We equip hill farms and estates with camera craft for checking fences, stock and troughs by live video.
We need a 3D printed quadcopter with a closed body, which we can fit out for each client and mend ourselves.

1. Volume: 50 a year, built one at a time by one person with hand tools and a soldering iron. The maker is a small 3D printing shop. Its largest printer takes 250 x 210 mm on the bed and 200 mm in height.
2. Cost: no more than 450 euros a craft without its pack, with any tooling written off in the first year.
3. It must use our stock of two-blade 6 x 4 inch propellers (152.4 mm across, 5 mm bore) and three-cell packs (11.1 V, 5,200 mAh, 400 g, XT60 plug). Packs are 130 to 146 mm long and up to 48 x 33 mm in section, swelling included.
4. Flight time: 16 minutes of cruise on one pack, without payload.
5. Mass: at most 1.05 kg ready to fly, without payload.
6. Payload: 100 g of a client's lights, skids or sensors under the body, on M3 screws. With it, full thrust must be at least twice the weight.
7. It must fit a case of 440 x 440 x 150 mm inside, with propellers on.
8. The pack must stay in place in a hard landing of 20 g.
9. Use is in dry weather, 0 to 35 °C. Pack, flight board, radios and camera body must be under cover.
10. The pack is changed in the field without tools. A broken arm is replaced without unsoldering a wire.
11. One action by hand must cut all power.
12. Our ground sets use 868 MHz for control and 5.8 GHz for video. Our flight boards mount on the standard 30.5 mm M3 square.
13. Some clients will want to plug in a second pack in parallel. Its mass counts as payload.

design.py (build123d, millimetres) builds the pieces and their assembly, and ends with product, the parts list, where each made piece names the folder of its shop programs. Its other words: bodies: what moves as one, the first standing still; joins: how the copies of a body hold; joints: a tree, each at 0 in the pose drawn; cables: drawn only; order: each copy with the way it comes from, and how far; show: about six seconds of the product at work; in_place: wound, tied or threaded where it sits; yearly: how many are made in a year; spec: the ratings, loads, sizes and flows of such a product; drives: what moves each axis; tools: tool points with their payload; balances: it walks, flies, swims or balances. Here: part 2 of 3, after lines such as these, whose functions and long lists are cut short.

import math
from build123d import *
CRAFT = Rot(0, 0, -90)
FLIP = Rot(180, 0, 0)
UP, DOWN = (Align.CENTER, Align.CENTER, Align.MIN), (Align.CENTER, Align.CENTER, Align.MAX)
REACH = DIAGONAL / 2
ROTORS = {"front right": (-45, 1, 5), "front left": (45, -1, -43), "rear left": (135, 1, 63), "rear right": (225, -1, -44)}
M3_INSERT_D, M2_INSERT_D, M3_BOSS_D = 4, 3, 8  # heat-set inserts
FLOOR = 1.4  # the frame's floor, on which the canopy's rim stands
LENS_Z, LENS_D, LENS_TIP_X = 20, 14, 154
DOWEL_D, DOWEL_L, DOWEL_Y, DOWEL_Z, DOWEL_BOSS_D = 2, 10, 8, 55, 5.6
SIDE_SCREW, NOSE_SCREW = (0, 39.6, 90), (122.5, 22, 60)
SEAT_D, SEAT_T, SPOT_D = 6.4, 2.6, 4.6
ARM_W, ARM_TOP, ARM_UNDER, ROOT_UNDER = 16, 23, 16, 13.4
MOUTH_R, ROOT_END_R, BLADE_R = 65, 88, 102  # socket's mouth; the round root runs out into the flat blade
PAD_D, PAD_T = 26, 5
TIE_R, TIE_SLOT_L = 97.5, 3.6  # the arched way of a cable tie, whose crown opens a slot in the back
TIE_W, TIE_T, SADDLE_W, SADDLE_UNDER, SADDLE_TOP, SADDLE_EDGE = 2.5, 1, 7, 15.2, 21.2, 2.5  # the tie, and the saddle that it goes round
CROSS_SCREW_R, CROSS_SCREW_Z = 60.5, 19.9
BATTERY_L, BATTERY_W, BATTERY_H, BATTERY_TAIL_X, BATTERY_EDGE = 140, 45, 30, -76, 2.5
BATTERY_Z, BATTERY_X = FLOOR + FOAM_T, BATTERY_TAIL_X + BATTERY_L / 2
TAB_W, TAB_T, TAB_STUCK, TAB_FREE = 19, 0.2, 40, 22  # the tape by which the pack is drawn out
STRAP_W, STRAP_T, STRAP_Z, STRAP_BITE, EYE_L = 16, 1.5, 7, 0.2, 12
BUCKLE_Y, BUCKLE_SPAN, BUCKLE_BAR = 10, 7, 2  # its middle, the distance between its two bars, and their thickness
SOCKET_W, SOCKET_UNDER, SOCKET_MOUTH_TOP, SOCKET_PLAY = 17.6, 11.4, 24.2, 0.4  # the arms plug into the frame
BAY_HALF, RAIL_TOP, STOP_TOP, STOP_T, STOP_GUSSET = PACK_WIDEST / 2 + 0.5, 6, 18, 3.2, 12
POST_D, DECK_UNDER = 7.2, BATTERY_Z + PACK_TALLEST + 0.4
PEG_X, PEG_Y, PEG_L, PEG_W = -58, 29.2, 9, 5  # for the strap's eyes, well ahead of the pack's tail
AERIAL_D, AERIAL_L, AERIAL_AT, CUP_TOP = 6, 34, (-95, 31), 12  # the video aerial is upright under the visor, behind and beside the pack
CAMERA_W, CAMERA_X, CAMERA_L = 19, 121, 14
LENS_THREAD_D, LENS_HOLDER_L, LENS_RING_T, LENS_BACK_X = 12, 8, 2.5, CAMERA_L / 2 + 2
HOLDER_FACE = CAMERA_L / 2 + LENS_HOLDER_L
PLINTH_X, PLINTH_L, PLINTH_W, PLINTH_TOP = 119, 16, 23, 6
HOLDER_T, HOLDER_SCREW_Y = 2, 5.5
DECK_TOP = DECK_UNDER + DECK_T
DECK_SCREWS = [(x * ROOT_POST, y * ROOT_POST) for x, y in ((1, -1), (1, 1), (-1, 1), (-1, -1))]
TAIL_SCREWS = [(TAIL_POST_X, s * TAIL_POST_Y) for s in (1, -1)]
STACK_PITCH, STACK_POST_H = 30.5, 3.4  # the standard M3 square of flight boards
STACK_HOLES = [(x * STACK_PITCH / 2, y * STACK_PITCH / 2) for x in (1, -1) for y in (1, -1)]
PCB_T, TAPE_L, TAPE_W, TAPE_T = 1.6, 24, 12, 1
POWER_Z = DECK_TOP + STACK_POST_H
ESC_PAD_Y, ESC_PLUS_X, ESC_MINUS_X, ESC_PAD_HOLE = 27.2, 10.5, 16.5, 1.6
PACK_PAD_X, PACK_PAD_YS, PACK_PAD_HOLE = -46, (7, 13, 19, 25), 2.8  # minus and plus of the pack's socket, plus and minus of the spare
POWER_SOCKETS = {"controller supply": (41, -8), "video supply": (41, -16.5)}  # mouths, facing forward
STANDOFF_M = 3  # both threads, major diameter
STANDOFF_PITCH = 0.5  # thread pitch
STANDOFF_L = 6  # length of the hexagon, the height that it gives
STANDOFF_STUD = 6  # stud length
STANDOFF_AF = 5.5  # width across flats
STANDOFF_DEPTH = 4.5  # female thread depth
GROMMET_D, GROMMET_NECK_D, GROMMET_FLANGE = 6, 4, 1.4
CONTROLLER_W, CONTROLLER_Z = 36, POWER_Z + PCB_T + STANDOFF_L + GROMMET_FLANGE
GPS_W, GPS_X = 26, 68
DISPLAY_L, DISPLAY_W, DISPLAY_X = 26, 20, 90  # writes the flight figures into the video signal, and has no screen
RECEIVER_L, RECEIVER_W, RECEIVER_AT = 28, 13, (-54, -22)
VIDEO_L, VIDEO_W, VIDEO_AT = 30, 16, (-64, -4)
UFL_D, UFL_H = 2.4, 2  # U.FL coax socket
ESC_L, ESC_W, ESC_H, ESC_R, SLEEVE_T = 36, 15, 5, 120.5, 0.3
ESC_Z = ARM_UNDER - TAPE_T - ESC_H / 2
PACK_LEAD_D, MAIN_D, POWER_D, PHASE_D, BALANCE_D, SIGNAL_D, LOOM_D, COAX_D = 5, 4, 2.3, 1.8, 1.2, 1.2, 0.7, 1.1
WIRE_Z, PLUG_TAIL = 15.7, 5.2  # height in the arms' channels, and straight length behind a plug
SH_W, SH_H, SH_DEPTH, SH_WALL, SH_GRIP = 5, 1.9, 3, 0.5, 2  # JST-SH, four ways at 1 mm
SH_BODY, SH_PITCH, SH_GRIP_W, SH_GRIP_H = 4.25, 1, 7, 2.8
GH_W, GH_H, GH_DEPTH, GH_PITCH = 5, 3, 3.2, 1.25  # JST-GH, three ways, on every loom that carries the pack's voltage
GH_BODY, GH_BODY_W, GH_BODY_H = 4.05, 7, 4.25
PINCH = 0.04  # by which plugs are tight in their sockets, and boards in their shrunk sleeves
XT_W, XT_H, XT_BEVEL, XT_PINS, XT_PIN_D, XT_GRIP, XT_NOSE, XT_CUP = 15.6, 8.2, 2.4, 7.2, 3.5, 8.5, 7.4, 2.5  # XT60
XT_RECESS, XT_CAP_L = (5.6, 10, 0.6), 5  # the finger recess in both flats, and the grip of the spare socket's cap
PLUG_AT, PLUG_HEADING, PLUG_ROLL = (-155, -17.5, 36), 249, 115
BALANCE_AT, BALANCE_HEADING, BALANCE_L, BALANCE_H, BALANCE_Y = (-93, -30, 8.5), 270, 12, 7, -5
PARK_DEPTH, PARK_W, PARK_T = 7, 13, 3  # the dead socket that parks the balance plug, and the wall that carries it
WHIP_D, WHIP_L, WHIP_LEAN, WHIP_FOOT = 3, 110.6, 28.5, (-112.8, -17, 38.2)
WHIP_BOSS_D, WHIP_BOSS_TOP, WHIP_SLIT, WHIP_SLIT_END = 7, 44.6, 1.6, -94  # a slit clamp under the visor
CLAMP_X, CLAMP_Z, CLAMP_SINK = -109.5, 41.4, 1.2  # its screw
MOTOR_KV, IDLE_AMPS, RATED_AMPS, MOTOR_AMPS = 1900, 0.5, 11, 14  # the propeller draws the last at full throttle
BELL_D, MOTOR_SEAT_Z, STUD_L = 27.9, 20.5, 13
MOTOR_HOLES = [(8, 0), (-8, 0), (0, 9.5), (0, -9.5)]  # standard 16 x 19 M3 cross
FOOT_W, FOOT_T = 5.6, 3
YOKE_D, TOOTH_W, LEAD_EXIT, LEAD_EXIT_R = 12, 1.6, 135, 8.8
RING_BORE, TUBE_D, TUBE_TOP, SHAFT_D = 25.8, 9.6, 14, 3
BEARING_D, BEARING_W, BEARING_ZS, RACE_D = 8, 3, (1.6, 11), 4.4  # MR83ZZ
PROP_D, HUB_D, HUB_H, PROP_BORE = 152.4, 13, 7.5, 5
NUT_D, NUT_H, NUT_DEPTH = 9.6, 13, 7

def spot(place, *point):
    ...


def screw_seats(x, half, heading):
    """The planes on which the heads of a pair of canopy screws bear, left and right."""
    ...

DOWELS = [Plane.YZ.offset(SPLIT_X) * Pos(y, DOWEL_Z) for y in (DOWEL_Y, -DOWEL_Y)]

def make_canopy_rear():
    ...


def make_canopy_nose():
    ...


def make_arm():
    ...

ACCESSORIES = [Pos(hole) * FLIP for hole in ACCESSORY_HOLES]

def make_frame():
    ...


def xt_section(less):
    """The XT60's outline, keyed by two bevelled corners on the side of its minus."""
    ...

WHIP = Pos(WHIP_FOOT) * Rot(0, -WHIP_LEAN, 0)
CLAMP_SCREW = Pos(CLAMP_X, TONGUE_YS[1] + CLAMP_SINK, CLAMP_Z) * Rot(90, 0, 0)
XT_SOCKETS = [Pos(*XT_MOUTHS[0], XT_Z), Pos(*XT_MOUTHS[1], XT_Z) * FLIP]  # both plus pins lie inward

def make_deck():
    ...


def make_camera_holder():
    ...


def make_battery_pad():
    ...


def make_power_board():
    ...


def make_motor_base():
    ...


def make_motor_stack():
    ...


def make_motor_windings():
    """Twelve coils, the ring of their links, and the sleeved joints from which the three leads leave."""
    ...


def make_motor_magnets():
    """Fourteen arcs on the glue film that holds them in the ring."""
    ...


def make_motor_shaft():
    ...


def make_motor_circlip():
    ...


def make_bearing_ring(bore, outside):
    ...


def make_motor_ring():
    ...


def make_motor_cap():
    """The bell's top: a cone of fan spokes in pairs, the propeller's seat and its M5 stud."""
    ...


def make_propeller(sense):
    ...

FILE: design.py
def make_bullet_nut():
    with BuildPart() as nut:
        with BuildSketch(Plane.XZ):
            with BuildLine():
                Polyline((1.2, NUT_H), (0, NUT_H), (0, NUT_DEPTH), (2.5, NUT_DEPTH), (2.5, 0), (NUT_D / 2, 0), (NUT_D / 2, 1.5))
                Spline((NUT_D / 2, 1.5), (3.9, 8), (1.2, NUT_H), tangents=((0, 1), (-1, 0.6)))
            make_face()
        revolve(axis=Axis.Z)
        with Locations(Plane.YZ * Pos(0, NUT_DEPTH + 2.4)):  # for the tommy bar
            Hole(1)
    return nut.part


def make_esc_board():
    """Six power transistors on each face, the processor, and bare board at both ends for the solder pads."""
    tall = ESC_H - 2 * SLEEVE_T
    with BuildPart() as board:
        Box(ESC_L - 2, ESC_W - 2 * SLEEVE_T + PINCH, 1.4)
        with Locations((4, 0)):
            with GridLocations(6.5, 4.2, 2, 3):
                Box(5, 3.3, tall - 1)
        with Locations((-8, 0)):
            Box(5, 9, tall)
    return board.part


def make_esc_sleeve():
    with BuildPart() as sleeve:
        with BuildSketch(Plane.YZ):
            RectangleRounded(ESC_W, ESC_H, 1.5)
            RectangleRounded(ESC_W - 2 * SLEEVE_T, ESC_H - 2 * SLEEVE_T, 1.5 - SLEEVE_T, mode=Mode.SUBTRACT)
        extrude(amount=ESC_L / 2, both=True)
    return sleeve.part


def make_tape():
    with BuildPart() as tape:
        Box(TAPE_L, TAPE_W, TAPE_T, align=UP)
    return tape.part


def mouth(x, y, z, heading):
    """The place of a JST socket: the middle of its mouth, with X pointing out of it."""
    return Pos(x, y, z) * Rot(0, 0, heading)


SH_HALF = SH_H / 2 + SH_WALL
EDGE, UNDER_BOARD, SH_ON_BOARD, GH_ON_BOARD = CONTROLLER_W / 2, -SH_HALF, PCB_T + SH_HALF, PCB_T + GH_BODY_H / 2
CONTROLLER_SOCKETS = {
    "front right": mouth(4, -EDGE, UNDER_BOARD, -90), "front left": mouth(4, EDGE, UNDER_BOARD, 90),
    "rear left": mouth(-4, EDGE, UNDER_BOARD, 90), "rear right": mouth(-4, -EDGE, UNDER_BOARD, -90),
    "supply": mouth(EDGE, -8, UNDER_BOARD, 0), "gps": mouth(EDGE, 0, UNDER_BOARD, 0), "serial": mouth(EDGE, 8, UNDER_BOARD, 0),
    "receiver": mouth(-EDGE, -8, UNDER_BOARD, 180),
}
SERIAL_SOCKET = mouth(-8, DISPLAY_W / 2, SH_ON_BOARD, 90)
DISPLAY_SOCKETS = {name: mouth(x, s * DISPLAY_W / 2, GH_ON_BOARD, s * 90) for name, x, s in (("camera", 4, 1), ("video", -8, -1), ("supply", 1, -1))}
GPS_SOCKET = mouth(-GPS_W / 2, 0, SH_HALF, 180)
RECEIVER_SOCKET = mouth(RECEIVER_L / 2, 0, SH_ON_BOARD, 0)
VIDEO_SOCKET = mouth(VIDEO_L / 2, -3, GH_ON_BOARD, 0)
CAMERA_SOCKET = mouth(-CAMERA_L / 2 - GH_BODY, 0, 5, 180)


def make_sh_socket():
    with BuildPart() as socket:
        Box(SH_BODY, SH_W + 2 * SH_WALL, 2 * SH_HALF, align=(Align.MAX, Align.CENTER, Align.CENTER))
        add(make_sh_plug(SH_W - PINCH), mode=Mode.SUBTRACT)
    return socket.part


def make_sh_plug(width=SH_W):
    with BuildPart() as plug:
        Box(SH_DEPTH, width, SH_H, align=(Align.MAX, Align.CENTER, Align.CENTER))
        with Locations((0, SH_W / 2, SH_H / 2)):  # polarising notch
            Box(SH_DEPTH, 1.2, 1.2, align=(Align.MAX, Align.CENTER, Align.CENTER), mode=Mode.SUBTRACT)
        Box(SH_GRIP, SH_GRIP_W, SH_GRIP_H, align=(Align.MIN, Align.CENTER, Align.CENTER))
    return plug.part


def make_gh_socket():
    with BuildPart() as socket:
        Box(GH_BODY, GH_BODY_W, GH_BODY_H, align=(Align.MAX, Align.CENTER, Align.CENTER))
        add(make_gh_plug(GH_W - PINCH), mode=Mode.SUBTRACT)
    return socket.part


def make_gh_plug(width=GH_W):
    """Too tall for a JST-SH socket; and its own socket's pins, at another pitch, keep a JST-SH plug out."""
    with BuildPart() as plug:
        with Locations((SH_GRIP, 0, 0)):
            Box(GH_DEPTH + SH_GRIP, width, GH_H, align=(Align.MAX, Align.CENTER, Align.CENTER))
        with Locations((SH_GRIP, 0, GH_H / 2)):  # latch
            Box(GH_DEPTH + SH_GRIP, 2.4, (GH_BODY_H - GH_H) / 2, align=(Align.MAX, Align.CENTER, Align.MIN))
        with Locations(Plane.YZ.offset(-GH_DEPTH)):
            with GridLocations(GH_PITCH, 0, 3, 1):
                Box(0.4, 0.8, GH_DEPTH - 1, align=UP, mode=Mode.SUBTRACT)
    return plug.part


def make_flight_controller():
    with BuildPart() as controller:
        with BuildSketch():
            RectangleRounded(CONTROLLER_W, CONTROLLER_W, 2.7)
            with Locations(*STACK_HOLES):
                Circle(GROMMET_NECK_D / 2, mode=Mode.SUBTRACT)
        extrude(amount=PCB_T)
        for x, y, size in ((3, 0, (10, 10, 1.4)), (-7, 0, (4, 4, 1)), (0, 12, (5, 3, 1.2)), (0, -12, (6, 5, 1.6)), (4 - EDGE, 2, (7.4, 9, 3.2))):
            with Locations((x, y, PCB_T)):  # processor, gyro, barometer, memory, USB socket
                Box(*size, align=UP)
        with Locations(*CONTROLLER_SOCKETS.values()):
            add(make_sh_socket())
    return controller.part


def make_grommet():
    with BuildPart() as grommet:
        Cylinder(GROMMET_D / 2, PCB_T + 2 * GROMMET_FLANGE, align=UP)
        with Locations((0, 0, GROMMET_FLANGE)):
            Cylinder(GROMMET_D / 2, PCB_T, align=UP, mode=Mode.SUBTRACT)
            Cylinder(GROMMET_NECK_D / 2, PCB_T, align=UP)
        Hole(1.55)
    return grommet.part


def make_gps():
    with BuildPart() as gps:
        Box(GPS_W - 2 * SH_BODY - 1, GPS_W - 6, 2 * SH_HALF, align=UP)  # shield over receiver and compass
        with Locations(GPS_SOCKET):
            add(make_sh_socket())
        with BuildSketch(Plane.XY.offset(2 * SH_HALF)):
            RectangleRounded(GPS_W, GPS_W, 2)
        extrude(amount=1)
        with BuildSketch(Plane.XY.offset(2 * SH_HALF + 1)):  # ceramic patch aerial
            RectangleRounded(GPS_W - 1, GPS_W - 1, 3)
        extrude(amount=4)
    return gps.part


def make_display_board():
    with BuildPart() as board:
        Box(DISPLAY_L, DISPLAY_W, PCB_T, align=UP)
        for x, size in ((-6, (10, 5, 1.2)), (4, (5, 5, 1)), (10, (3, 5, 1.2))):  # character generator, processor, crystal
            with Locations((x, 0, PCB_T)):
                Box(*size, align=UP)
        with Locations(SERIAL_SOCKET):
            add(make_sh_socket())
        with Locations(*DISPLAY_SOCKETS.values()):
            add(make_gh_socket())
    return board.part


RECEIVER_COAX, VIDEO_COAX = (2.5 - RECEIVER_L / 2, 4.5, PCB_T), (2.5 - VIDEO_L / 2, -5, PCB_T)


def make_receiver():
    with BuildPart() as receiver:
        Box(RECEIVER_L, RECEIVER_W, PCB_T, align=UP)
        with Locations((0, 0, PCB_T)):
            Box(RECEIVER_L - 12, RECEIVER_W - 2, 2.2, align=UP)  # shield
        with Locations(RECEIVER_COAX):
            Cylinder(UFL_D / 2, UFL_H, align=UP)
        with Locations(RECEIVER_SOCKET):
            add(make_sh_socket())
    return receiver.part


def make_video_transmitter():
    with BuildPart() as transmitter:
        Box(VIDEO_L, VIDEO_W, PCB_T, align=UP)
        with Locations((0.5, 0, PCB_T)):
            Box(VIDEO_L - 12, VIDEO_W - 2, 2.4, align=UP)  # shield, with cooling fins
            with GridLocations(0, 3, 1, 5):
                Box(VIDEO_L - 12, 1, 4.6, align=UP)
        with Locations(VIDEO_COAX):
            Cylinder(UFL_D / 2, UFL_H, align=UP)
        with Locations(VIDEO_SOCKET):
            add(make_gh_socket())
    return transmitter.part


def make_video_aerial():
    """A sleeve dipole in its sheath, tip down; the coax leaves its top."""
    with BuildPart() as aerial:
        Cylinder(AERIAL_D / 2, AERIAL_L, align=UP)
        fillet(aerial.edges().filter_by(GeomType.CIRCLE), 1)
    return aerial.part


def make_whip():
    with BuildPart() as whip:
        Cylinder(WHIP_D / 2, WHIP_L, align=UP)
        fillet(whip.edges().group_by(Axis.Z)[-1], 1)
    return whip.part


def make_camera():
    with BuildPart() as camera:
        Box(CAMERA_L, CAMERA_W, CAMERA_W)
        fillet(camera.edges().filter_by(Axis.X), 2)
        with Locations(Plane.YZ.offset(CAMERA_L / 2)):  # M12 lens holder
            Cylinder(LENS_D / 2, LENS_HOLDER_L, align=UP)
            Cylinder(LENS_THREAD_D / 2, LENS_HOLDER_L, align=UP, mode=Mode.SUBTRACT)
        with Locations(Plane.XZ.offset(CAMERA_W / 2), Plane.ZX.offset(CAMERA_W / 2)):
            Cylinder(1, 4, align=DOWN, mode=Mode.SUBTRACT)
        with Locations(CAMERA_SOCKET):
            add(make_gh_socket())
    return camera.part


def make_lens():
    tip, barrel = LENS_TIP_X - CAMERA_X, LENS_THREAD_D / 2
    with BuildPart() as lens:
        with BuildSketch():
            with BuildLine():
                Polyline((tip - 0.3, 0), (LENS_BACK_X, 0), (LENS_BACK_X, barrel), (tip - 11, barrel), (tip - 11, LENS_D / 2), (tip - 0.6, LENS_D / 2),
                         (tip, LENS_D / 2 - 0.6), (tip, LENS_D / 2 - 1.4), (tip - 1.2, 4.4))
                TangentArc((tip - 0.3, 0), (tip - 1.2, 4.4), tangent=(0, 1))
            make_face()
        revolve(axis=Axis.X)
    return lens.part


def make_lens_ring():
    """Locks the focus against the lens holder."""
    with BuildPart() as ring:
        with BuildSketch(Plane.YZ.offset(HOLDER_FACE)):
            Circle(LENS_D / 2 + 0.5)
            with PolarLocations(LENS_D / 2 + 0.7, 12):  # grip
                Circle(0.6, mode=Mode.SUBTRACT)
            Circle(LENS_THREAD_D / 2, mode=Mode.SUBTRACT)
        extrude(amount=LENS_RING_T)
    return ring.part


def make_battery():
    with BuildPart() as battery:
        Box(BATTERY_L, BATTERY_W, BATTERY_H, align=UP)
        fillet(battery.edges(), BATTERY_EDGE)
    return battery.part


def make_pull_tab():
    with BuildPart() as tab:
        with BuildSketch():
            with Locations(((TAB_STUCK - TAB_FREE) / 2, 0)):
                RectangleRounded(TAB_STUCK + TAB_FREE, TAB_W, 2)
        extrude(amount=TAB_T)
    return tab.part


STRAP_X = BATTERY_TAIL_X + STRAP_BITE - STRAP_T / 2  # drawn tight, it presses the pack against the stop, and their friction keeps it on its pad
STRAP_HUMP = [(STRAP_X - BALANCE_D - STRAP_BITE, BALANCE_Y + s * 3) for s in (-1, 1)]  # over the balance lead
BAR_BEND = (BUCKLE_BAR + STRAP_T) / 2 + 0.1
BUCKLE = Pos(STRAP_X - BAR_BEND, BUCKLE_Y, STRAP_Z + STRAP_W / 2)


def make_strap(side, hump=()):
    """One part of the cinch strap: the sewn eye on its peg, the run round the pack's corner, the turn round a bar of the buckle, and the leg that lies back on the run.
    The long part's leg is pressed on by hook and loop; the short part's is sewn."""
    peg, corner = Vector(PEG_X, side * PEG_Y), Vector(STRAP_X, side * (BATTERY_W / 2 - 0.6))
    bar, seam = Vector(STRAP_X - BAR_BEND, BUCKLE_Y + side * BUCKLE_SPAN / 2), Vector(PEG_X - EYE_L, side * (BAY_HALF + 0.5))
    run = [(STRAP_X, side * (BATTERY_W / 2 - BATTERY_EDGE - 1)), *hump, (STRAP_X, bar.Y)]
    with BuildPart() as strap:
        with BuildSketch():
            with BuildLine():
                FilletPolyline(seam, corner, run[0], radius=BATTERY_EDGE + STRAP_T / 2)
            trace(line_width=STRAP_T)
            with Locations(peg):
                SlotOverall(PEG_L + 2 * STRAP_T, PEG_W + 2 * STRAP_T)
            Polygon(seam + (0, -side * STRAP_T / 2), seam + (-STRAP_T, 0), peg + (-PEG_L / 2, side * PEG_W / 2), peg + (1, -side * (PEG_W / 2 + STRAP_T)), align=None)
            with Locations(peg):
                SlotOverall(PEG_L, PEG_W, mode=Mode.SUBTRACT)
            with Locations(bar):
                Circle(BAR_BEND + STRAP_T / 2)
            Polygon(*[(x + STRAP_T / 2, y) for x, y in run], *[(x - 1.5 * STRAP_T, y) for x, y in run[::-1]], align=None)
            with Locations(bar):
                Circle(BAR_BEND - STRAP_T / 2, mode=Mode.SUBTRACT)
        extrude(amount=STRAP_W, dir=(0, 0, 1))
    return strap.part


def make_buckle():
    with BuildPart() as buckle:
        with BuildSketch(Plane.YZ):
            RectangleRounded(BUCKLE_SPAN + BUCKLE_BAR, STRAP_W + 1 + 2 * BUCKLE_BAR, BUCKLE_BAR + 0.4)
            RectangleRounded(BUCKLE_SPAN - BUCKLE_BAR, STRAP_W + 1, 0.4, mode=Mode.SUBTRACT)
        extrude(amount=BUCKLE_BAR / 2, both=True)
        fillet(buckle.edges().filter_by(Plane.YZ), 0.45 * BUCKLE_BAR)
    return buckle.part


def xt_contacts(x):
    return [Plane.YZ.offset(x) * Pos(s * XT_PINS / 2, 0) for s in (1, -1)]


def make_xt60_plug():
    """The half with sleeve contacts; its nose points along X."""
    with BuildPart() as plug:
        add(make_xt60_cap(XT_GRIP))
        with Locations(*[(-XT_GRIP / 2, 0, s * (XT_H - XT_RECESS[2]) / 2) for s in (1, -1)]):
            Box(*XT_RECESS, mode=Mode.SUBTRACT)
        with Locations(*xt_contacts(-XT_GRIP)):
            Cylinder(PACK_LEAD_D / 2 + 0.2, XT_CUP, align=UP, mode=Mode.SUBTRACT)
    return plug.part


def make_xt60_cap(grip=XT_CAP_L):
    """A plug without contacts, which fills a socket's shroud and covers its pins."""
    with BuildPart() as cap:
        extrude(xt_section(0), amount=grip, dir=(-1, 0, 0))
        extrude(xt_section(0.8), amount=XT_NOSE - 0.2, dir=(1, 0, 0))
        with Locations(*xt_contacts(0)):
            Cylinder((XT_PIN_D - PINCH) / 2, XT_NOSE, align=UP, mode=Mode.SUBTRACT)
    return cap.part


def make_xt60_socket():
    """The half with pins in a shroud; its mouth is at the origin."""
    with BuildPart() as socket:
        extrude(xt_section(0), amount=XT_GRIP + XT_NOSE, dir=(1, 0, 0))
        extrude(xt_section(0.8), amount=XT_NOSE, dir=(1, 0, 0), mode=Mode.SUBTRACT)
        with Locations(*[(XT_NOSE + XT_GRIP / 2, 0, s * (XT_H - XT_RECESS[2]) / 2) for s in (1, -1)]):
            Box(*XT_RECESS, mode=Mode.SUBTRACT)
        with Locations(*xt_contacts(XT_NOSE)):
            Cylinder(XT_PIN_D / 2, XT_NOSE - 1, align=DOWN)
        with Locations(*xt_contacts(XT_GRIP + XT_NOSE)):
            Cylinder(MAIN_D / 2 + 0.2, XT_CUP, align=DOWN, mode=Mode.SUBTRACT)
    return socket.part


def make_balance_plug():
    """JST-XH, four ways at 2.5 mm, in its grip clip."""
    with BuildPart() as plug:
        Box(BALANCE_L, 15.5, BALANCE_H, align=(Align.MAX, Align.CENTER, Align.MIN))
        chamfer(plug.edges().filter_by(Axis.X), 0.8)
        with Locations((0, 0, BALANCE_H / 2)):
            Box(5.5, 10.8, 4.1, align=(Align.MIN, Align.CENTER, Align.CENTER))
        with Locations(Plane.YZ.offset(5.5) * Pos(0, BALANCE_H / 2)):
            with GridLocations(2.5, 0, 4, 1):
                Box(1.2, 1.2, 4, align=DOWN, mode=Mode.SUBTRACT)
    return plug.part


def make_balance_socket():
    """The header that parks the balance plug, drawn in the plug's place. Its tails are cut off flush, and it is wired to nothing."""
    with BuildPart() as socket:
        with Locations((0, 0, BALANCE_H / 2)):
            Box(PARK_DEPTH, 12.4, 5.75, align=(Align.MIN, Align.CENTER, Align.CENTER))
            Box(5.6, 10.8 - PINCH, 4.1, align=(Align.MIN, Align.CENTER, Align.CENTER), mode=Mode.SUBTRACT)
        with Locations(Plane.YZ.offset(5.6) * Pos(0, BALANCE_H / 2)):
            with GridLocations(2.5, 0, 4, 1):
                Box(0.64, 0.64, 3.6, align=DOWN)
    return socket.part


def make_cable_tie():
    """Closed round an arm's saddle and the leads under it, with its tail cut off."""
    high = SADDLE_TOP - SADDLE_UNDER + POWER_D
    with BuildPart() as tie:
        with BuildSketch(Plane.YZ):
            for more, mode in ((TIE_T, Mode.ADD), (0, Mode.SUBTRACT)):
                with BuildSketch(mode=Mode.PRIVATE) as outline:
                    with Locations((0, -high / 2)):
                        Rectangle(SADDLE_W + 2 * more, high + 2 * more)
                    fillet(outline.vertices().group_by(Axis.Y)[-1], SADDLE_EDGE + more)
                    fillet(outline.vertices().group_by(Axis.Y)[0], POWER_D / 2 + more)
                add(outline.sketch, mode=mode)
        extrude(amount=TIE_W / 2, both=True)
        with Locations((0, 0, -high)):  # ratchet head
            Box(4.7, 4.6, 3.6, align=DOWN)
    return tie.part


def make_standoff():
    up, down = (Align.CENTER, Align.CENTER, Align.MIN), (Align.CENTER, Align.CENTER, Align.MAX)
    with BuildPart() as standoff:
        Cylinder(0.59 * STANDOFF_AF, STANDOFF_L, align=up)
        chamfer(standoff.edges().filter_by(GeomType.CIRCLE), 0.08 * STANDOFF_AF)  # turned ends, which cut the hexagon's corners
        with BuildSketch():
            RegularPolygon(STANDOFF_AF / 2, 6, major_radius=False, rotation=30)
        extrude(amount=STANDOFF_L, mode=Mode.INTERSECT)
        with Locations((0, 0, STANDOFF_L)):
            Cylinder(STANDOFF_M / 2, STANDOFF_DEPTH, align=down, mode=Mode.SUBTRACT)  # female thread, at its major diameter
        Cylinder(STANDOFF_M / 2 - 0.65 * STANDOFF_PITCH, 1.5 * STANDOFF_PITCH, align=down)  # undercut
        with Locations((0, 0, -1.5 * STANDOFF_PITCH)):
            Cylinder(STANDOFF_M / 2, STANDOFF_STUD - 1.5 * STANDOFF_PITCH, align=down)  # stud
        chamfer(standoff.edges().group_by(Axis.Z)[0], 0.6 * STANDOFF_PITCH)
    return standoff.part


def make_button_screw(length):
    """ISO 7380, M3"""
    d, head, high, key = 3, 5.7, 1.65, 2
    with BuildPart() as screw:
        with BuildSketch(Plane.XZ):
            with BuildLine():
                Polyline((0.7 * key, high), (0, high), (0, -length), (d / 2 - 0.3, -length), (d / 2, 0.3 - length), (d / 2, 0), (head / 2, 0), (head / 2, 0.25))
                RadiusArc((0.7 * key, high), (head / 2, 0.25), 0.55 * head)
            make_face()
        revolve(axis=Axis.Z)
        with BuildSketch(Plane.XY.offset(high)):
            RegularPolygon(key / 2, 6, major_radius=False)
        extrude(amount=-0.65 * high, mode=Mode.SUBTRACT)
    return screw.part


def make_pan_screw(d, length, head=4, tip=0):
    """ISO 7045; with a tip, a thread-forming screw."""
    with BuildPart() as screw:
        Cylinder(head / 2, 0.8 * d, align=UP)
        fillet(screw.edges().group_by(Axis.Z)[-1], 0.4 * d)
        Cylinder(d / 2, length - tip, align=DOWN)
        if tip:
            with Locations((0, 0, -length)):
                Cone(0.1 * d, d / 2, tip, align=UP)
        with Locations((0, 0, 0.8 * d)):
            for turn in (0, 90):
                Box(1.05 * d, 0.25 * d, 0.5 * d, rotation=(0, 0, turn), align=DOWN, mode=Mode.SUBTRACT)
    return screw.part


def make_insert(d, outside, length):
    with BuildPart() as insert:
        Cylinder(outside / 2, length, align=DOWN)
        Hole(d / 2)
    return insert.part


def make_dowel():
    with BuildPart() as dowel:
        Cylinder(DOWEL_D / 2, DOWEL_L, align=UP)
        chamfer(dowel.edges().filter_by(GeomType.CIRCLE), 0.2)
    return dowel.part


# Where the copies stand, in the craft's frame
ARMS = [Rot(0, 0, heading) for heading, _, _ in ROTORS.values()]
MOTORS = [arm * Pos(REACH, 0, ARM_TOP) for arm in ARMS]
BELLS = [motor * Rot(0, 0, blades - heading) for motor, (heading, _, blades) in zip(MOTORS, ROTORS.values())]
PROPELLERS = [bell * Pos(0, 0, MOTOR_SEAT_Z) for bell in BELLS]
ESCS = [arm * Pos(ESC_R, 0, ESC_Z) for arm in ARMS]
MIDDLE_SIDE = [1 if heading % 180 == 45 else -1 for heading, _, _ in ROTORS.values()]  # the side of each arm that faces the craft's waist
CROSS_SCREWS = [arm * Pos(CROSS_SCREW_R, 0, CROSS_SCREW_Z) * Rot(-90 * s, 0, 0) for arm, s in zip(ARMS, MIDDLE_SIDE)]
CANOPY_SCREWS = [seat.location for pair in (SIDE_SCREW, NOSE_SCREW) for seat in screw_seats(*pair)]
HOLDER_SCREWS = [Pos(PLINTH_X, s * HOLDER_SCREW_Y, PLINTH_TOP) for s in (1, -1)]
CAMERA = Pos(CAMERA_X, 0, LENS_Z)
CAMERA_SCREWS = [CAMERA * Rot(-90 * s, 0, 0) * Pos(0, 0, CAMERA_W / 2 + HOLDER_T) for s in (1, -1)]
STACK = [Pos(x, y, POWER_Z) for x, y in STACK_HOLES]
CONTROLLER = Pos(0, 0, CONTROLLER_Z)
MODULES = {"GPS": Pos(GPS_X, 0, DECK_TOP), "Receiver": Pos(*RECEIVER_AT, DECK_TOP), "Video transmitter": Pos(*VIDEO_AT, DECK_TOP), "Display board": Pos(DISPLAY_X, 0, FLOOR)}
GPS, RECEIVER, VIDEO, DISPLAY = (place * Pos(0, 0, TAPE_T) for place in MODULES.values())
BOARD_SOCKET, FILTER_SOCKET = (mouth(x, y, POWER_Z + z, 0) for (x, y), z in zip(POWER_SOCKETS.values(), (SH_ON_BOARD, GH_ON_BOARD)))
PACK_PLUG = Pos(PLUG_AT) * Rot(0, 0, PLUG_HEADING) * Rot(PLUG_ROLL, 0, 0)
BALANCE = Pos(BALANCE_AT) * Rot(0, 0, BALANCE_HEADING)
SIGNAL_PLUGS = {  # each plug: the copy that it is pushed into, and its place
    **{"controller " + name: ("Flight controller-1", CONTROLLER * place) for name, place in CONTROLLER_SOCKETS.items()},
    "display serial": ("Display board-1", DISPLAY * SERIAL_SOCKET),
    "board controller supply": ("Board socket-1", BOARD_SOCKET),
    "gps": ("GPS-1", GPS * GPS_SOCKET),
    "receiver": ("Receiver-1", RECEIVER * RECEIVER_SOCKET),
}
VIDEO_PLUGS = {
    **{"display " + name: ("Display board-1", DISPLAY * place) for name, place in DISPLAY_SOCKETS.items()},
    "board video supply": ("Filter socket-1", FILTER_SOCKET),
    "video": ("Video transmitter-1", VIDEO * VIDEO_SOCKET),
    "camera": ("Camera-1", CAMERA * CAMERA_SOCKET),
}
PLUGS = SIGNAL_PLUGS | VIDEO_PLUGS
PUSHED_IN = [(f"{piece}-{k}", *plug) for piece, plugs in (("Signal plug", SIGNAL_PLUGS), ("Video plug", VIDEO_PLUGS)) for k, plug in enumerate(plugs.values(), 1)]


def at(point):
    """A point or direction of the craft's frame, in the product's."""
    return [round(v, 3) for v in spot(CRAFT, Vector(point))]


def way(place, direction=(0, 0, 1)):
    return at(spot(place, direction) - place.position)


def lead(d, finish, *corners):
    """A cable along straight runs, bent at each corner with a radius of three diameters and a little more."""
    corners, radius = [Vector(corner) for corner in corners], 3.05 * d
    runs = [(b - a).normalized() for a, b in zip(corners, corners[1:])]
    through = [(corners[0], runs[0])]
    for corner, before, after in zip(corners[1:], runs, runs[1:]):
        half = math.radians(before.get_angle(after)) / 2
        reach, bulge = radius * math.tan(half), radius * (1 / math.cos(half) - 1)
        middle = [(corner + (after - before).normalized() * bulge, (before + after).normalized())] if half > 0.5 else []
        through += [(corner - before * reach, before), *middle, (corner + after * reach, after)]
    through.append((corners[-1], runs[-1]))
    return {"d": d, "finish": finish + (" rubber" if finish == "black" else " plastic"), "through": [["frame", at(point), at(direction)] for point, direction in through]}


def out_of(plug, length=0):
    """A point on the line on which a plug's lead leaves it."""
    return spot(PLUGS[plug][1], SH_GRIP + length, 0, 0)


def arm_leads(name, arm, side):
    """Three phases from the motor round the arm's edge to the speed controller; its supply and signal along the channel into the pod."""
    leads, exit_line = [], Pos(REACH, 0, ARM_TOP + 1.6) * Rot(0, 0, LEAD_EXIT)
    for k in (-1, 0, 1):
        y = k * (PHASE_D + 0.1)
        leads.append(lead(PHASE_D, "black", spot(arm * exit_line, LEAD_EXIT_R, y, 0), spot(arm * exit_line, 20.5, y, 0),
                          spot(arm, 153.5 - y, 16 - y / 3, ESC_Z - 0.5), spot(arm, 149 - y, 1.3 * y, ESC_Z), spot(arm, ESC_R + ESC_L / 2 - 1, 1.3 * y, ESC_Z)))
    sx, sy = (math.copysign(1, v) for v in tuple(spot(arm, 1, 0, 0))[:2])
    pod = lambda x, y, z: (sx * x, sy * y, z)
    tied = SADDLE_UNDER - POWER_D / 2
    tunnel = lambda y: [spot(arm, r, side * y, z) for r, z in ((ESC_R - ESC_L / 2 + 1, ESC_Z), (TIE_R + 3, tied), (TIE_R - 3, tied), (ROOT_END_R, WIRE_Z))]
    turn = lambda y, lane: pod(lane - y * math.sqrt(2), lane, WIRE_Z)
    return leads + [
        lead(POWER_D, "red", *tunnel(2.35), turn(2.35, 32), pod(ESC_PLUS_X, 32, WIRE_Z), pod(ESC_PLUS_X, ESC_PAD_Y, DECK_UNDER), pod(ESC_PLUS_X, ESC_PAD_Y, POWER_Z)),
        lead(POWER_D, "black", *tunnel(-2.35), turn(-2.35, ESC_PAD_Y), pod(ESC_MINUS_X, ESC_PAD_Y, WIRE_Z), pod(ESC_MINUS_X, ESC_PAD_Y, POWER_Z)),
        lead(SIGNAL_D, "white", *tunnel(0), turn(0, 29.6), pod(4, 29.6, WIRE_Z), out_of("controller " + name, 5), out_of("controller " + name)),
    ]


def loom(start, end, *between, colours=("black", "yellow", "white", "red")):
    """Wires from plug to plug, side by side at the plugs' pitch; each lies in the same way of both plugs, with minus in way 1."""
    path = [Vector(point) for point in (out_of(start), out_of(start, PLUG_TAIL), *between, out_of(end, PLUG_TAIL), out_of(end))]
    runs = [(b - a).normalized() for a, b in zip(path, path[1:])]
    pitch, middle = (GH_PITCH, 1) if start in VIDEO_PLUGS else (SH_PITCH, 1.5)
    first, last = (spot(PLUGS[plug][1], 0, pitch, 0) - spot(PLUGS[plug][1]) for plug in (start, end))
    across = [first]
    for before, after in zip(runs, runs[1:]):  # the band keeps its width through each bend
        mitre = before + after
        across.append(across[-1] - before * (across[-1].dot(mitre) / before.dot(mitre)))
    if across[-1].dot(last) < 0:  # the plugs lie opposite ways round, and the band takes half a twist in its longest run
        n = max(range(len(runs)), key=lambda i: (path[i + 1] - path[i]).length)
        square, turns = across[n] - runs[n] * across[n].dot(runs[n]), range(0, 181, 45)
        path[n + 1:n + 1] = [path[n] + (path[n + 1] - path[n]) * i / (len(turns) + 1) for i in range(1, len(turns) + 1)]
        across[n + 1:] = [*(square.rotate(Axis((0, 0, 0), runs[n]), turn) for turn in turns), *(-side for side in across[n + 1:])]
    across.append(last)
    return [lead(LOOM_D, colour, *[point + side * (k - middle) for point, side in zip(path, across)]) for k, colour in enumerate(colours)]


def pin(place, x, s):
    """A point on the line of an XT60's plus (1) or minus (-1) contact."""
    return spot(place, x, s * XT_PINS / 2, 0)


def socket_leads():
    """12 AWG, from both sockets over the deck to the power board."""
    top, cup, leads = POWER_Z + PCB_T + MAIN_D / 2, XT_GRIP + XT_NOSE - XT_CUP, []
    for socket, signs, pad_ys, level_x in zip(XT_SOCKETS, ((-1, 1), (1, -1)), (PACK_PAD_YS[:2], PACK_PAD_YS[2:]), ((-72, -70), (-64, -55))):
        for s, y, x in zip(signs, pad_ys, level_x):
            leads.append(lead(MAIN_D, "red" if s > 0 else "black", pin(socket, cup, s), pin(socket, cup + 9, s), (x, y, top), (PACK_PAD_X, y, top)))
    return leads


def pack_leads():
    """10 AWG, from the pack over the strap to its plug; and the four balance wires, down under the strap and on to theirs."""
    z, back, leads = BATTERY_Z + BATTERY_H - 4, XT_CUP - XT_GRIP, []
    for finish, s, y, corners in (("red", 1, 7.5, [(-110, 23, 29), (-131, 27, 35)]), ("black", -1, 2, [(-109, 16.5, 28), (-128, 20, 30)])):
        leads.append(lead(PACK_LEAD_D, finish, (BATTERY_TAIL_X, y, z), (BATTERY_TAIL_X - 8, y, z), *corners, pin(PACK_PLUG, back - 18, s), pin(PACK_PLUG, back, s)))
    x = BATTERY_TAIL_X - BALANCE_D / 2
    for finish, k in zip(("black", "blue", "yellow", "red"), (1.5, 0.5, -0.5, -1.5)):
        y, contact = BALANCE_Y + k * (BALANCE_D + 0.2), lambda behind: spot(BALANCE, -BALANCE_L - behind, -k * 2.5, BALANCE_H / 2)
        leads.append(lead(BALANCE_D, finish, (x, y, z), (x, y, 1), (x - 10, y - 2, 4), contact(5), contact(0)))
    return leads


def signal_leads():
    deck, video = DECK_TOP + STACK_POST_H / 2, ("black", "red", "yellow")  # minus, the pack's voltage and video lie alike in every JST-GH plug
    receiver, transmitter = (spot(place * Pos(coax), -UFL_D / 2, 0, UFL_H - 0.8) for place, coax in ((RECEIVER, RECEIVER_COAX), (VIDEO, VIDEO_COAX)))
    dip, aerial = spot(WHIP, 0, 0, -2.02), Vector(*AERIAL_AT, FLOOR + AERIAL_L)
    return [
        *loom("board controller supply", "controller supply", out_of("board controller supply", PLUG_TAIL) + (0, 0, 6), (36, -8, CONTROLLER_Z)),
        *loom("gps", "controller gps", out_of("gps", PLUG_TAIL) + (-1, 0, 8.5)),
        *loom("receiver", "controller receiver"),
        *loom("board video supply", "display supply", (56, -20.5, deck), (76, -20.5, deck - 1), out_of("display supply", PLUG_TAIL) + (0, -2, 11), colours=video[:2]),
        *loom("display video", "video", out_of("display video", PLUG_TAIL) + (0, 0, 10), (72, -16.5, deck - 1), (52, -16.5, deck), (42, -18.5, deck), (20, -21.5, deck),
              (-22, -21.5, deck), (-27, -8, deck + 1), colours=video),
        *loom("controller serial", "display serial", (32, 5.5, CONTROLLER_Z - 1.6), (47, 5.5, CONTROLLER_Z - 1.6), (54, 18.5, deck + 1), (72, 18.5, deck), out_of("display serial", PLUG_TAIL) + (0, 0, 10)),
        *loom("display camera", "camera", out_of("display camera", PLUG_TAIL) + (0, 0, 19), colours=video),
        lead(COAX_D, "grey", receiver, receiver + (-6, 0, 0), (WHIP_SLIT_END, dip.Y, DECK_TOP + 2), (CLAMP_X + 4, dip.Y, dip.Z), dip, WHIP_FOOT),
        lead(COAX_D, "grey", transmitter, transmitter + (-5, 0, 0), (-86, -6, 46), (-88, 21, 45), aerial + (0, 0, 5), aerial),
    ]


if __name__ == "__main__":
    arm, tape, sh_plug, gh_plug, grommet, standoff, dowel = make_arm(), make_tape(), make_sh_plug(), make_gh_plug(), make_grommet(), make_standoff(), make_dowel()
    base, stack, windings, magnets = make_motor_base(), make_motor_stack(), make_motor_windings(), make_motor_magnets()
    ring, cap, shaft, circlip = make_motor_ring(), make_motor_cap(), make_motor_shaft(), make_motor_circlip()
    outer_ring, inner_ring = make_bearing_ring(RACE_D + 0.1, BEARING_D), make_bearing_ring(SHAFT_D, RACE_D)
    left_propeller, right_propeller, nut = make_propeller(1), make_propeller(-1), make_bullet_nut()
    esc_board, esc_sleeve, xt60_socket, tie = make_esc_board(), make_esc_sleeve(), make_xt60_socket(), make_cable_tie()
    m3x6, m3x8, m3x18 = make_button_screw(6), make_button_screw(8), make_button_screw(18)
    m2x5, m2x6, cross_screw = make_pan_screw(2, 5), make_pan_screw(2, 6), make_pan_screw(2.5, 10, head=4.8, tip=2)
    m3_insert, m2_insert = make_insert(3, M3_INSERT_D, 4), make_insert(2, M2_INSERT_D, 3)
    assembly = Compound(children=[
        CRAFT * make_frame(),  # Frame-1
        CRAFT * make_canopy_rear(),  # Canopy rear-1
        CRAFT * make_canopy_nose(),  # Canopy nose-1
        CRAFT * make_deck(),  # Deck-1
        CRAFT * make_camera_holder(),  # Camera holder-1
        CRAFT * Pos(BATTERY_X, 0, FLOOR) * make_battery_pad(),  # Battery pad-1
        CRAFT * Pos(0, 0, POWER_Z) * make_power_board(),  # Power board-1
        *[CRAFT * place * arm for place in ARMS],  # Arm
        *[CRAFT * place * base for place in MOTORS],  # Motor base
        *[CRAFT * place * stack for place in MOTORS],  # Stator stack
        *[CRAFT * place * windings for place in MOTORS],  # Stator windings
        *[CRAFT * place * Pos(0, 0, z) * outer_ring for place in MOTORS for z in BEARING_ZS],  # Bearing outer ring
        *[CRAFT * place * Pos(0, 0, z) * inner_ring for place in BELLS for z in BEARING_ZS],  # Bearing inner ring
        *[CRAFT * place * cap for place in BELLS],  # Bell cap
        *[CRAFT * place * ring for place in BELLS],  # Bell ring
        *[CRAFT * place * magnets for place in BELLS],  # Bell magnets
        *[CRAFT * place * shaft for place in BELLS],  # Motor shaft
        *[CRAFT * place * circlip for place in BELLS],  # Motor circlip
        *[CRAFT * place * left_propeller for place in PROPELLERS[0::2]],  # Propeller anticlockwise
        *[CRAFT * place * right_propeller for place in PROPELLERS[1::2]],  # Propeller clockwise
        *[CRAFT * place * Pos(0, 0, HUB_H) * nut for place in PROPELLERS[0::2]],  # Dark nut
        *[CRAFT * place * Pos(0, 0, HUB_H) * nut for place in PROPELLERS[1::2]],  # Red nut
        *[CRAFT * place * esc_board for place in ESCS],  # Speed controller
        *[CRAFT * place * esc_sleeve for place in ESCS],  # Speed controller sleeve
        *[CRAFT * place * Pos(0, 0, ESC_H / 2) * tape for place in ESCS],  # Tape
        *[CRAFT * place * tape for place in MODULES.values()],  # Tape
        CRAFT * CONTROLLER * make_flight_controller(),  # Flight controller-1
        *[CRAFT * place * Pos(0, 0, PCB_T + STANDOFF_L) * grommet for place in STACK],  # Grommet
        *[CRAFT * place * Pos(0, 0, PCB_T) * standoff for place in STACK],  # Standoff
        CRAFT * GPS * make_gps(),  # GPS-1
        CRAFT * RECEIVER * make_receiver(),  # Receiver-1
        CRAFT * VIDEO * make_video_transmitter(),  # Video transmitter-1
        CRAFT * Pos(*AERIAL_AT, FLOOR) * make_video_aerial(),  # Video aerial-1
        CRAFT * DISPLAY * make_display_board(),  # Display board-1
        CRAFT * WHIP * make_whip(),  # Whip aerial-1
        CRAFT * CAMERA * make_camera(),  # Camera-1
        CRAFT * CAMERA * make_lens(),  # Lens-1
        CRAFT * CAMERA * make_lens_ring(),  # Lens lock ring-1
        CRAFT * Pos(BATTERY_X, 0, BATTERY_Z) * make_battery(),  # Battery-1
        CRAFT * Pos(BATTERY_TAIL_X, 0, BATTERY_Z + BATTERY_H) * make_pull_tab(),  # Pull tab-1
        CRAFT * Pos(0, 0, STRAP_Z) * make_strap(-1, STRAP_HUMP),  # Battery strap-1
        CRAFT * Pos(0, 0, STRAP_Z) * make_strap(1),  # Buckle strap-1
        CRAFT * BUCKLE * make_buckle(),  # Buckle-1
        CRAFT * BALANCE * make_balance_plug(),  # Balance plug-1
        CRAFT * BALANCE * make_balance_socket(),  # Balance socket-1
        *[CRAFT * place * xt60_socket for place in XT_SOCKETS],  # Battery socket
        CRAFT * XT_SOCKETS[1] * make_xt60_cap(),  # Socket cap-1
        CRAFT * PACK_PLUG * make_xt60_plug(),  # Battery plug-1
        *[CRAFT * place * Pos(TIE_R, 0, SADDLE_TOP) * tie for place in ARMS],  # Cable tie
        CRAFT * BOARD_SOCKET * make_sh_socket(),  # Board socket-1
        CRAFT * FILTER_SOCKET * make_gh_socket(),  # Filter socket-1
        *[CRAFT * place * sh_plug for _, place in SIGNAL_PLUGS.values()],  # Signal plug
        *[CRAFT * place * gh_plug for _, place in VIDEO_PLUGS.values()],  # Video plug
        *[CRAFT * place * Pos(0, 0, -DOWEL_L / 2) * dowel for place in DOWELS],  # Canopy pin
        *[CRAFT * place * Pos(x, y, -PAD_T) * FLIP * m3x8 for place in MOTORS for x, y in MOTOR_HOLES],  # Motor screw

        *[CRAFT * place * Pos(0, 0, SOCKET_W / 2) * cross_screw for place in CROSS_SCREWS],  # Cross screw
        CRAFT * CLAMP_SCREW * make_pan_screw(2, 8, head=3.8, tip=1.6),  # Clamp screw-1
        *[CRAFT * Pos(x, y, DECK_TOP) * m3x18 for x, y in DECK_SCREWS],  # Root screw
        *[CRAFT * Pos(x, y, DECK_TOP) * m3x6 for x, y in TAIL_SCREWS],  # Deck screw
        *[CRAFT * CONTROLLER * Pos(x, y, PCB_T + GROMMET_FLANGE) * m3x8 for x, y in STACK_HOLES],  # Controller screw
        *[CRAFT * place * m2x6 for place in CANOPY_SCREWS],  # Canopy screw
        *[CRAFT * place * Pos(0, 0, HOLDER_T) * m2x5 for place in HOLDER_SCREWS],  # Camera screw
        *[CRAFT * place * m2x5 for place in CAMERA_SCREWS],  # Camera screw
        *[CRAFT * Pos(x, y, ARM_TOP) * m3_insert for x, y in DECK_SCREWS],  # M3 insert
        *[CRAFT * Pos(x, y, DECK_UNDER) * m3_insert for x, y in TAIL_SCREWS],  # M3 insert
        *[CRAFT * place * m3_insert for place in STACK],  # M3 insert
        *[CRAFT * place * m3_insert for place in ACCESSORIES],  # M3 insert
        *[CRAFT * place * Pos(0, 0, -SEAT_T) * m2_insert for place in CANOPY_SCREWS],  # M2 insert
        *[CRAFT * place * m2_insert for place in HOLDER_SCREWS],  # M2 insert
    ])


def copies(piece, first, last):
    return [f"{piece}-{k}" for k in range(first, last + 1)]


def thread(male, d, pitch, start, end):
    return {"male": male, "d": d, "pitch": pitch, "from": list(start), "to": list(end)}


def printed(folder, colour):
    """All in ABS: PLA would soften at the motors, under the video transmitter or in a hot car."""
    return {"folder": folder, "material": "ABS", "finish": colour + " plastic"}


def unit(name, material, finish, grams, *threads):
    return {"bought": name, "material": material, "finish": finish, "grams": grams, **({"threads": list(threads)} if threads else {})}


def put(names, direction=(0, 0, 1), travel=30):
    return {"put": [names] if isinstance(names, str) else names, "from": list(direction), "travel": travel}


def stator(k):
    return [f"Motor base-{k}", f"Stator stack-{k}", f"Stator windings-{k}", *copies("Bearing outer ring", 2 * k - 1, 2 * k)]


def bell(k):
    return [f"{piece}-{k}" for piece in ("Bell cap", "Bell ring", "Bell magnets", "Motor shaft", "Motor circlip")] + copies("Bearing inner ring", 2 * k - 1, 2 * k)


def airscrew(k):
    propeller, nut = ("Propeller anticlockwise", "Dark nut") if k % 2 else ("Propeller clockwise", "Red nut")
    return [f"{propeller}-{(k + 1) // 2}", f"{nut}-{(k + 1) // 2}"]


def arm_steps(k):
    below = (0, 0, -1)
    return [
        {"group": f"arm {k}", "steps": [
            {"put": [f"Arm-{k}"]}, put(f"M3 insert-{k}"),
            put(stator(k) + bell(k)), put(copies("Motor screw", 4 * k - 3, 4 * k), below),
            put(f"Tape-{k}", below), put([f"Speed controller-{k}", f"Speed controller sleeve-{k}"], below),
            {"put": [f"Cable tie-{k}"], "in_place": "tied"}]},
        put(f"@arm {k}", way(ARMS[k - 1], (1, 0, 0)), 40),
        put(f"Cross screw-{k}", way(CROSS_SCREWS[k - 1]), 14),
    ]


def plug_steps(on_display):
    return [put(plug, way(place, (1, 0, 0)), SH_DEPTH + 1) for plug, socket, place in PUSHED_IN if (socket == "Display board-1") == on_display]


def spin(*turns):
    return {name: 360 * n for name, n in zip(ROTORS, turns)}


NUMBERS = range(1, len(ROTORS) + 1)
FORWARD, AFT = at((1, 0, 0)), at((-1, 0, 0))
MOTOR = "brushless outrunner motor 2206, 1900 KV, 11.1 V, 16 A, fan-cooled, M5 stud in either hand"
ESC = "brushless speed controller 20 A, 2 to 4 cells, with low-voltage cut-off, sleeved"
FLIGHT_CONTROLLER = "flight controller board 36 x 36, 5 V 1 W, with gyro, accelerometer, barometer and four grommets"
FPV_CAMERA = "FPV camera 19 x 19, 12 V 0.8 W, with M12 lens"
PACK = "lithium polymer battery pack 3S, 11.1 V, 5200 mAh, 30C, with balance lead"
STRAP = "hook-and-loop cinch strap, 16 wide, in two parts of 150 and 45 with sewn eyes, with buckle"
STRAP_PARTS = ["Battery strap-1", "Buckle strap-1"]
NUT_THREAD = thread(False, 5, 0.8, (0, 0, 0), (0, 0, NUT_DEPTH))
MOTOR_KT = 60 / (2 * math.pi * MOTOR_KV)  # N m per ampere

product = {
    "name": "3D printed quadcopter",
    "yearly": 50,
    "pieces": {
        "Frame": printed("frame", "white"),
        "Arm": printed("arm", "white"),
        "Deck": printed("deck", "white"),
        "Camera holder": printed("camera_holder", "white"),
        "Canopy rear": printed("canopy_rear", "#e63c55"),
        "Canopy nose": printed("canopy_nose", "#e63c55"),
        "Battery pad": {"folder": "battery_pad", "material": "foam", "finish": "black foam"},
        "Power board": {"folder": "power_board", "material": "FR4", "finish": "green"},
        "Motor base": unit(MOTOR, "aluminium 7075", "black anodised", 3.2, *[thread(False, 3, 0.5, (x, y, 0), (x, y, FOOT_T)) for x, y in MOTOR_HOLES]),
        "Stator stack": unit(MOTOR, "electrical steel M270-35A", "steel", 7.4),
        "Stator windings": unit(MOTOR, "copper", "copper", 5.2),
        "Bearing outer ring": unit(MOTOR, "bearing steel 100Cr6", "steel", 0.5),
        "Bearing inner ring": unit(MOTOR, "bearing steel 100Cr6", "steel", 0.15),
        # Studs and nuts are right-handed on the anticlockwise rotors and left-handed on the others, so that they tighten; all are drawn alike
        "Bell cap": unit(MOTOR, "aluminium 7075", "#2f6648 paint", 3.2, thread(True, 5, 0.8, (0, 0, MOTOR_SEAT_Z), (0, 0, MOTOR_SEAT_Z + STUD_L))),
        "Bell ring": unit(MOTOR, "steel", "black paint", 5.6),
        "Bell magnets": unit(MOTOR, "neodymium", "nickel", 4.6),
        "Motor shaft": unit(MOTOR, "hardened shaft steel", "steel", 1.1),
        "Motor circlip": unit(MOTOR, "spring steel", "blackened steel", 0.04),
        "Propeller anticlockwise": unit("propeller 6 x 4 inch, two blades, anticlockwise", "PA6-GF30", "#45474f plastic", 4.8),
        "Propeller clockwise": unit("propeller 6 x 4 inch, two blades, clockwise", "PA6-GF30", "#45474f plastic", 4.8),
        "Dark nut": unit("bullet propeller nut M5, right-hand", "aluminium 6061-T6", "black anodised", 1.4, NUT_THREAD),
        "Red nut": unit("bullet propeller nut M5, left-hand", "aluminium 6061-T6", "#c8282d paint", 1.4, NUT_THREAD),
        "Speed controller": unit(ESC, "FR4", "#1d4f8c plastic", 10),
        "Speed controller sleeve": unit(ESC, "PVC", "black plastic", 0.5),
        "Tape": unit("double-sided high-bond acrylic foam tape pad 24 x 12 x 1, for 120 C", "foam", "grey foam", 0.2),
        "Flight controller": unit(FLIGHT_CONTROLLER, "FR4", "#1d4f8c plastic", 9),
        "Grommet": unit(FLIGHT_CONTROLLER, "silicone", "#e0a020 rubber", 0.1),
        "Standoff": unit("male-female hexagon standoff M3 x 6 + 6, 5.5 across flats, brass", "brass", "brass", 1.41,
                         thread(True, STANDOFF_M, STANDOFF_PITCH, (0, 0, -1.5 * STANDOFF_PITCH), (0, 0, -STANDOFF_STUD)),
                         thread(False, STANDOFF_M, STANDOFF_PITCH, (0, 0, STANDOFF_L), (0, 0, STANDOFF_L - STANDOFF_DEPTH))),
        "GPS": unit("GPS module with compass and patch aerial 26 x 26, 5 V 0.3 W", "FR4", "#c9b38c plastic", 16),
        "Receiver": unit("long-range radio receiver 868 MHz, 5 V 0.3 W", "FR4", "#1f6b3a plastic", 6),
        "Whip aerial": unit("quarter-wave whip aerial 868 MHz in a pliant 3 mm tube, with U.FL lead", "PA6", "#ee6a66 plastic", 2),
        "Video transmitter": unit("video transmitter 5.8 GHz 200 mW, 12 V 2 W, finned, U.FL", "FR4", "aluminium", 9),
        "Video aerial": unit("sleeve dipole video aerial 5.8 GHz, 6 x 34, with U.FL lead", "ABS", "black plastic", 2.5),
        "Display board": unit("on-screen display board 26 x 20, 12 V 0.6 W", "FR4", "#1f6b3a plastic", 5),
        "Camera": unit(FPV_CAMERA, "ABS", "black plastic", 7, thread(False, LENS_THREAD_D, 0.5, (CAMERA_L / 2, 0, 0), (HOLDER_FACE, 0, 0)),
                       *[thread(False, 2, 0.4, (0, s * CAMERA_W / 2, 0), (0, s * (CAMERA_W / 2 - 4), 0)) for s in (1, -1)]),
        "Lens": unit(FPV_CAMERA, "ABS", "black plastic", 5, thread(True, LENS_THREAD_D, 0.5, (LENS_BACK_X, 0, 0), (LENS_BACK_X + 12, 0, 0))),
        "Lens lock ring": unit(FPV_CAMERA, "ABS", "black plastic", 0.2, thread(False, LENS_THREAD_D, 0.5, (HOLDER_FACE, 0, 0), (HOLDER_FACE + LENS_RING_T, 0, 0))),
        "Battery": unit(PACK, "lithium polymer cells", "#2a55a8 plastic", 400),
        "Balance plug": unit("JST-XH balance plug, four ways, in a grip clip", "PA6", "white plastic", 1.5),
        "Balance socket": unit("JST-XH header B4B-XH-A, four ways, with its tails cut off flush", "PA6", "white plastic", 0.4),
        "Pull tab": unit("filament tape, 19 wide, folded back on itself to a tab", "PET", "white plastic", 0.3),
        "Battery strap": unit(STRAP, "fabric", "black fabric", 1.5),
        "Buckle strap": unit(STRAP, "fabric", "black fabric", 0.7),
        "Buckle": unit(STRAP, "acetal (POM)", "black plastic", 0.3),
        "Battery socket": unit("XT60 connector with pins, 60 A", "PA6", "#f2b53c plastic", 3.5),
        "Battery plug": unit("XT60 connector with sleeves, 60 A", "PA6", "#f2b53c plastic", 3.5),
        "Socket cap": unit("insulating cap for an XT60 connector with pins", "TPU", "black plastic", 1),
        "Cable tie": unit("nylon cable tie, 2.5 wide, 80 N", "PA66", "white plastic", 0.15),
        "Board socket": unit("JST-SH socket SM04B-SRSS-TB, four ways, 1 A", "PA6", "#efe9d8 plastic", 0.15),
        "Signal plug": unit("JST-SH plug SHR-04V-S-B, four ways, 1 A", "PA6", "white plastic", 0.1),
        "Filter socket": unit("JST-GH socket SM03B-GHS-TB, three ways, 1 A", "PA6", "#efe9d8 plastic", 0.2),
        "Video plug": unit("JST-GH plug GHR-03V-S, three ways, 1 A", "PA6", "white plastic", 0.1),
        "Canopy pin": {"bought": "ISO2338 2x10"},
        # The machine screws have a nylon locking patch against the motors' shaking, which is not drawn
        "Motor screw": {"bought": "ISO7380 M3x8", "finish": "blackened steel"},
        "Cross screw": {"bought": "TAPPING 2.5x10", "finish": "blackened steel"},
        "Clamp screw": {"bought": "TAPPING 2x8"},
        "Root screw": {"bought": "ISO7380 M3x18", "finish": "blackened steel"},
        "Deck screw": {"bought": "ISO7380 M3x6", "finish": "blackened steel"},
        "Controller screw": {"bought": "ISO7380 M3x8", "finish": "blackened steel"},
        "Canopy screw": {"bought": "ISO7045 M2x6"},
        "Camera screw": {"bought": "ISO7045 M2x5"},
        "M3 insert": {"bought": "INSERT M3x4"},
        "M2 insert": {"bought": "INSERT M2x3"},
    },
    "bodies": {"frame": ["Frame-1"], **{name + " rotor": bell(k) + airscrew(k) for k, name in enumerate(ROTORS, 1)}},
    "joins": [
        *[[f"M3 insert-{k}", f"Arm-{k}", "press"] for k in NUMBERS],
        *[[insert, "Frame-1", "press"] for insert in copies("M3 insert", 5, 6) + copies("M3 insert", 11, 16) + copies("M2 insert", 1, 6)],
        *[[insert, "Deck-1", "press"] for insert in copies("M3 insert", 7, 10)],
        *[[pin, "Canopy rear-1", "glue"] for pin in copies("Canopy pin", 1, 2)],
        # A speed controller at 20 g pulls 7 kPa on its tape, which is good for 85
        *[[f"Tape-{k}", f"{piece}-{k}", "glue"] for k in NUMBERS for piece in ("Arm", "Speed controller sleeve")],
        *[[f"Tape-{k}", other, "glue"] for k, name in enumerate(MODULES, 5) for other in (name + "-1", "Frame-1" if name == "Display board" else "Deck-1")],
        *[[f"Speed controller-{k}", f"Speed controller sleeve-{k}", "press"] for k in NUMBERS],  # shrunk on by heat
        *[[socket, "Power board-1", "solder"] for socket in ("Board socket-1", "Filter socket-1")],
        # Plugs are pushed in by hand, hold by their ribs and sprung contacts, and pull out again
        *[[plug, socket, "press"] for plug, socket, _ in PUSHED_IN],
        ["Socket cap-1", "Battery socket-2", "press"],
        ["Balance plug-1", "Balance socket-1", "press"],
        ["Balance socket-1", "Frame-1", "glue"],  # the glue also seals the cut tails, which are live while the plug is in
        *[[socket, "Deck-1", "glue"] for socket in copies("Battery socket", 1, 2)],
        ["Battery pad-1", "Frame-1", "glue"],
        ["Pull tab-1", "Battery-1", "glue"],
        ["Video aerial-1", "Frame-1", "glue"],
        ["Whip aerial-1", "Deck-1", "clamp"],  # the tube folds at about 1 N on its tip, and so limits the load on the clamp
        *[[f"Cable tie-{k}", f"Arm-{k}", "tie"] for k in NUMBERS],
        *[[part, "Frame-1", "tie"] for part in STRAP_PARTS],  # each eye lies round its peg
    ],
    "joints": [{"name": name, "type": "hinge", "on": "frame", "moves": name + " rotor", "at": at(place.position), "axis": [0, 0, sense]}
               for (name, (_, sense, _)), place in zip(ROTORS.items(), MOTORS)],
    # Direct drive; at full throttle the propeller turns at 14,000 rpm and pulls 6 N, and the four lift two and a half times the weight
    "drives": [{"joint": name, "by": [f"Stator stack-{k}", f"Bell magnets-{k}"], "speed": 14000 * 6, "brake": False,
                "rated": round((RATED_AMPS - IDLE_AMPS) * MOTOR_KT, 3), "peak": round((MOTOR_AMPS - IDLE_AMPS) * MOTOR_KT, 3)} for k, name in enumerate(ROTORS, 1)],
    "tools": [{"on": "Frame-1", "at": [0, 0, 0], "payload_kg": 0.1}],
    "balances": True,  # it flies
    # Rails
    #   pack, 11.1 V, 16 A in cruise and 57 A at most: battery - 10 AWG - XT60 - 12 AWG - 80 A of fuses on the power board - shunts
    #   spare socket, for a second pack in parallel, which gives half of the current: XT60 - 12 AWG - its own 40 A of fuses - the same shunts.
    #     It is live while the first pack is plugged in, so it is fixed and capped, and both sets of fuses lie between it and that pack
    #   motor rail, 11.1 V, 14 A an arm: power board - 18 AWG pair along the arm - 20 A speed controller - three 20 AWG phases - motor
    #   logic, 5 V 1 A, from the power board's step-down converter, on JST-SH: loom to the flight controller (with the current and voltage signals),
    #     which feeds the GPS and compass (serial) and the receiver (serial; coax to the whip)
    #   video, 11.1 V 0.4 A, through the power board's fuse and LC filter, on JST-GH, which mates with no logic socket: loom to the display board, which feeds
    #     camera and video transmitter (coax to the dipole) on the looms that carry their video, and takes its figures from the flight controller
    # Every loom is wired way to way. JST-SH: 1 minus, 2 and 3 signals, 4 the 5 V. JST-GH: 1 minus, 2 the pack's voltage, 3 video.
    # Each speed controller takes its throttle from the flight controller by a signal pair, senses the rotor on the idle phase and brakes it.
    # The pack has no guard of its own. The fuses clear a short behind them; the flight controller lands at 10.2 V and the speed controllers cut off at 9 V;
    #   nothing switches off the 0.6 A of standby, so the pack is unplugged after each flight.
    # Switch and stop: the pack's XT60 is the main switch. It is drawn pulled out, as when parked, and is pushed into Battery socket-1 to fly; pulling it
    #   cuts every rail. The radio disarms the speed controllers.
    # The pack's plug is loose only while the motors are dead: plugged in, its leads make a short loop on the centre line, out of the propellers' reach.
    #   The strap holds the balance lead down, and what is free of it ends short of the discs; its plug is parked in a dead socket.
    # Power and phase wires are soldered at both ends. Each signal pair is drawn as one cable
    "cables": [*[one for name, place, side in zip(ROTORS, ARMS, MIDDLE_SIDE) for one in arm_leads(name, place, side)], *socket_leads(), *pack_leads(), *signal_leads()],
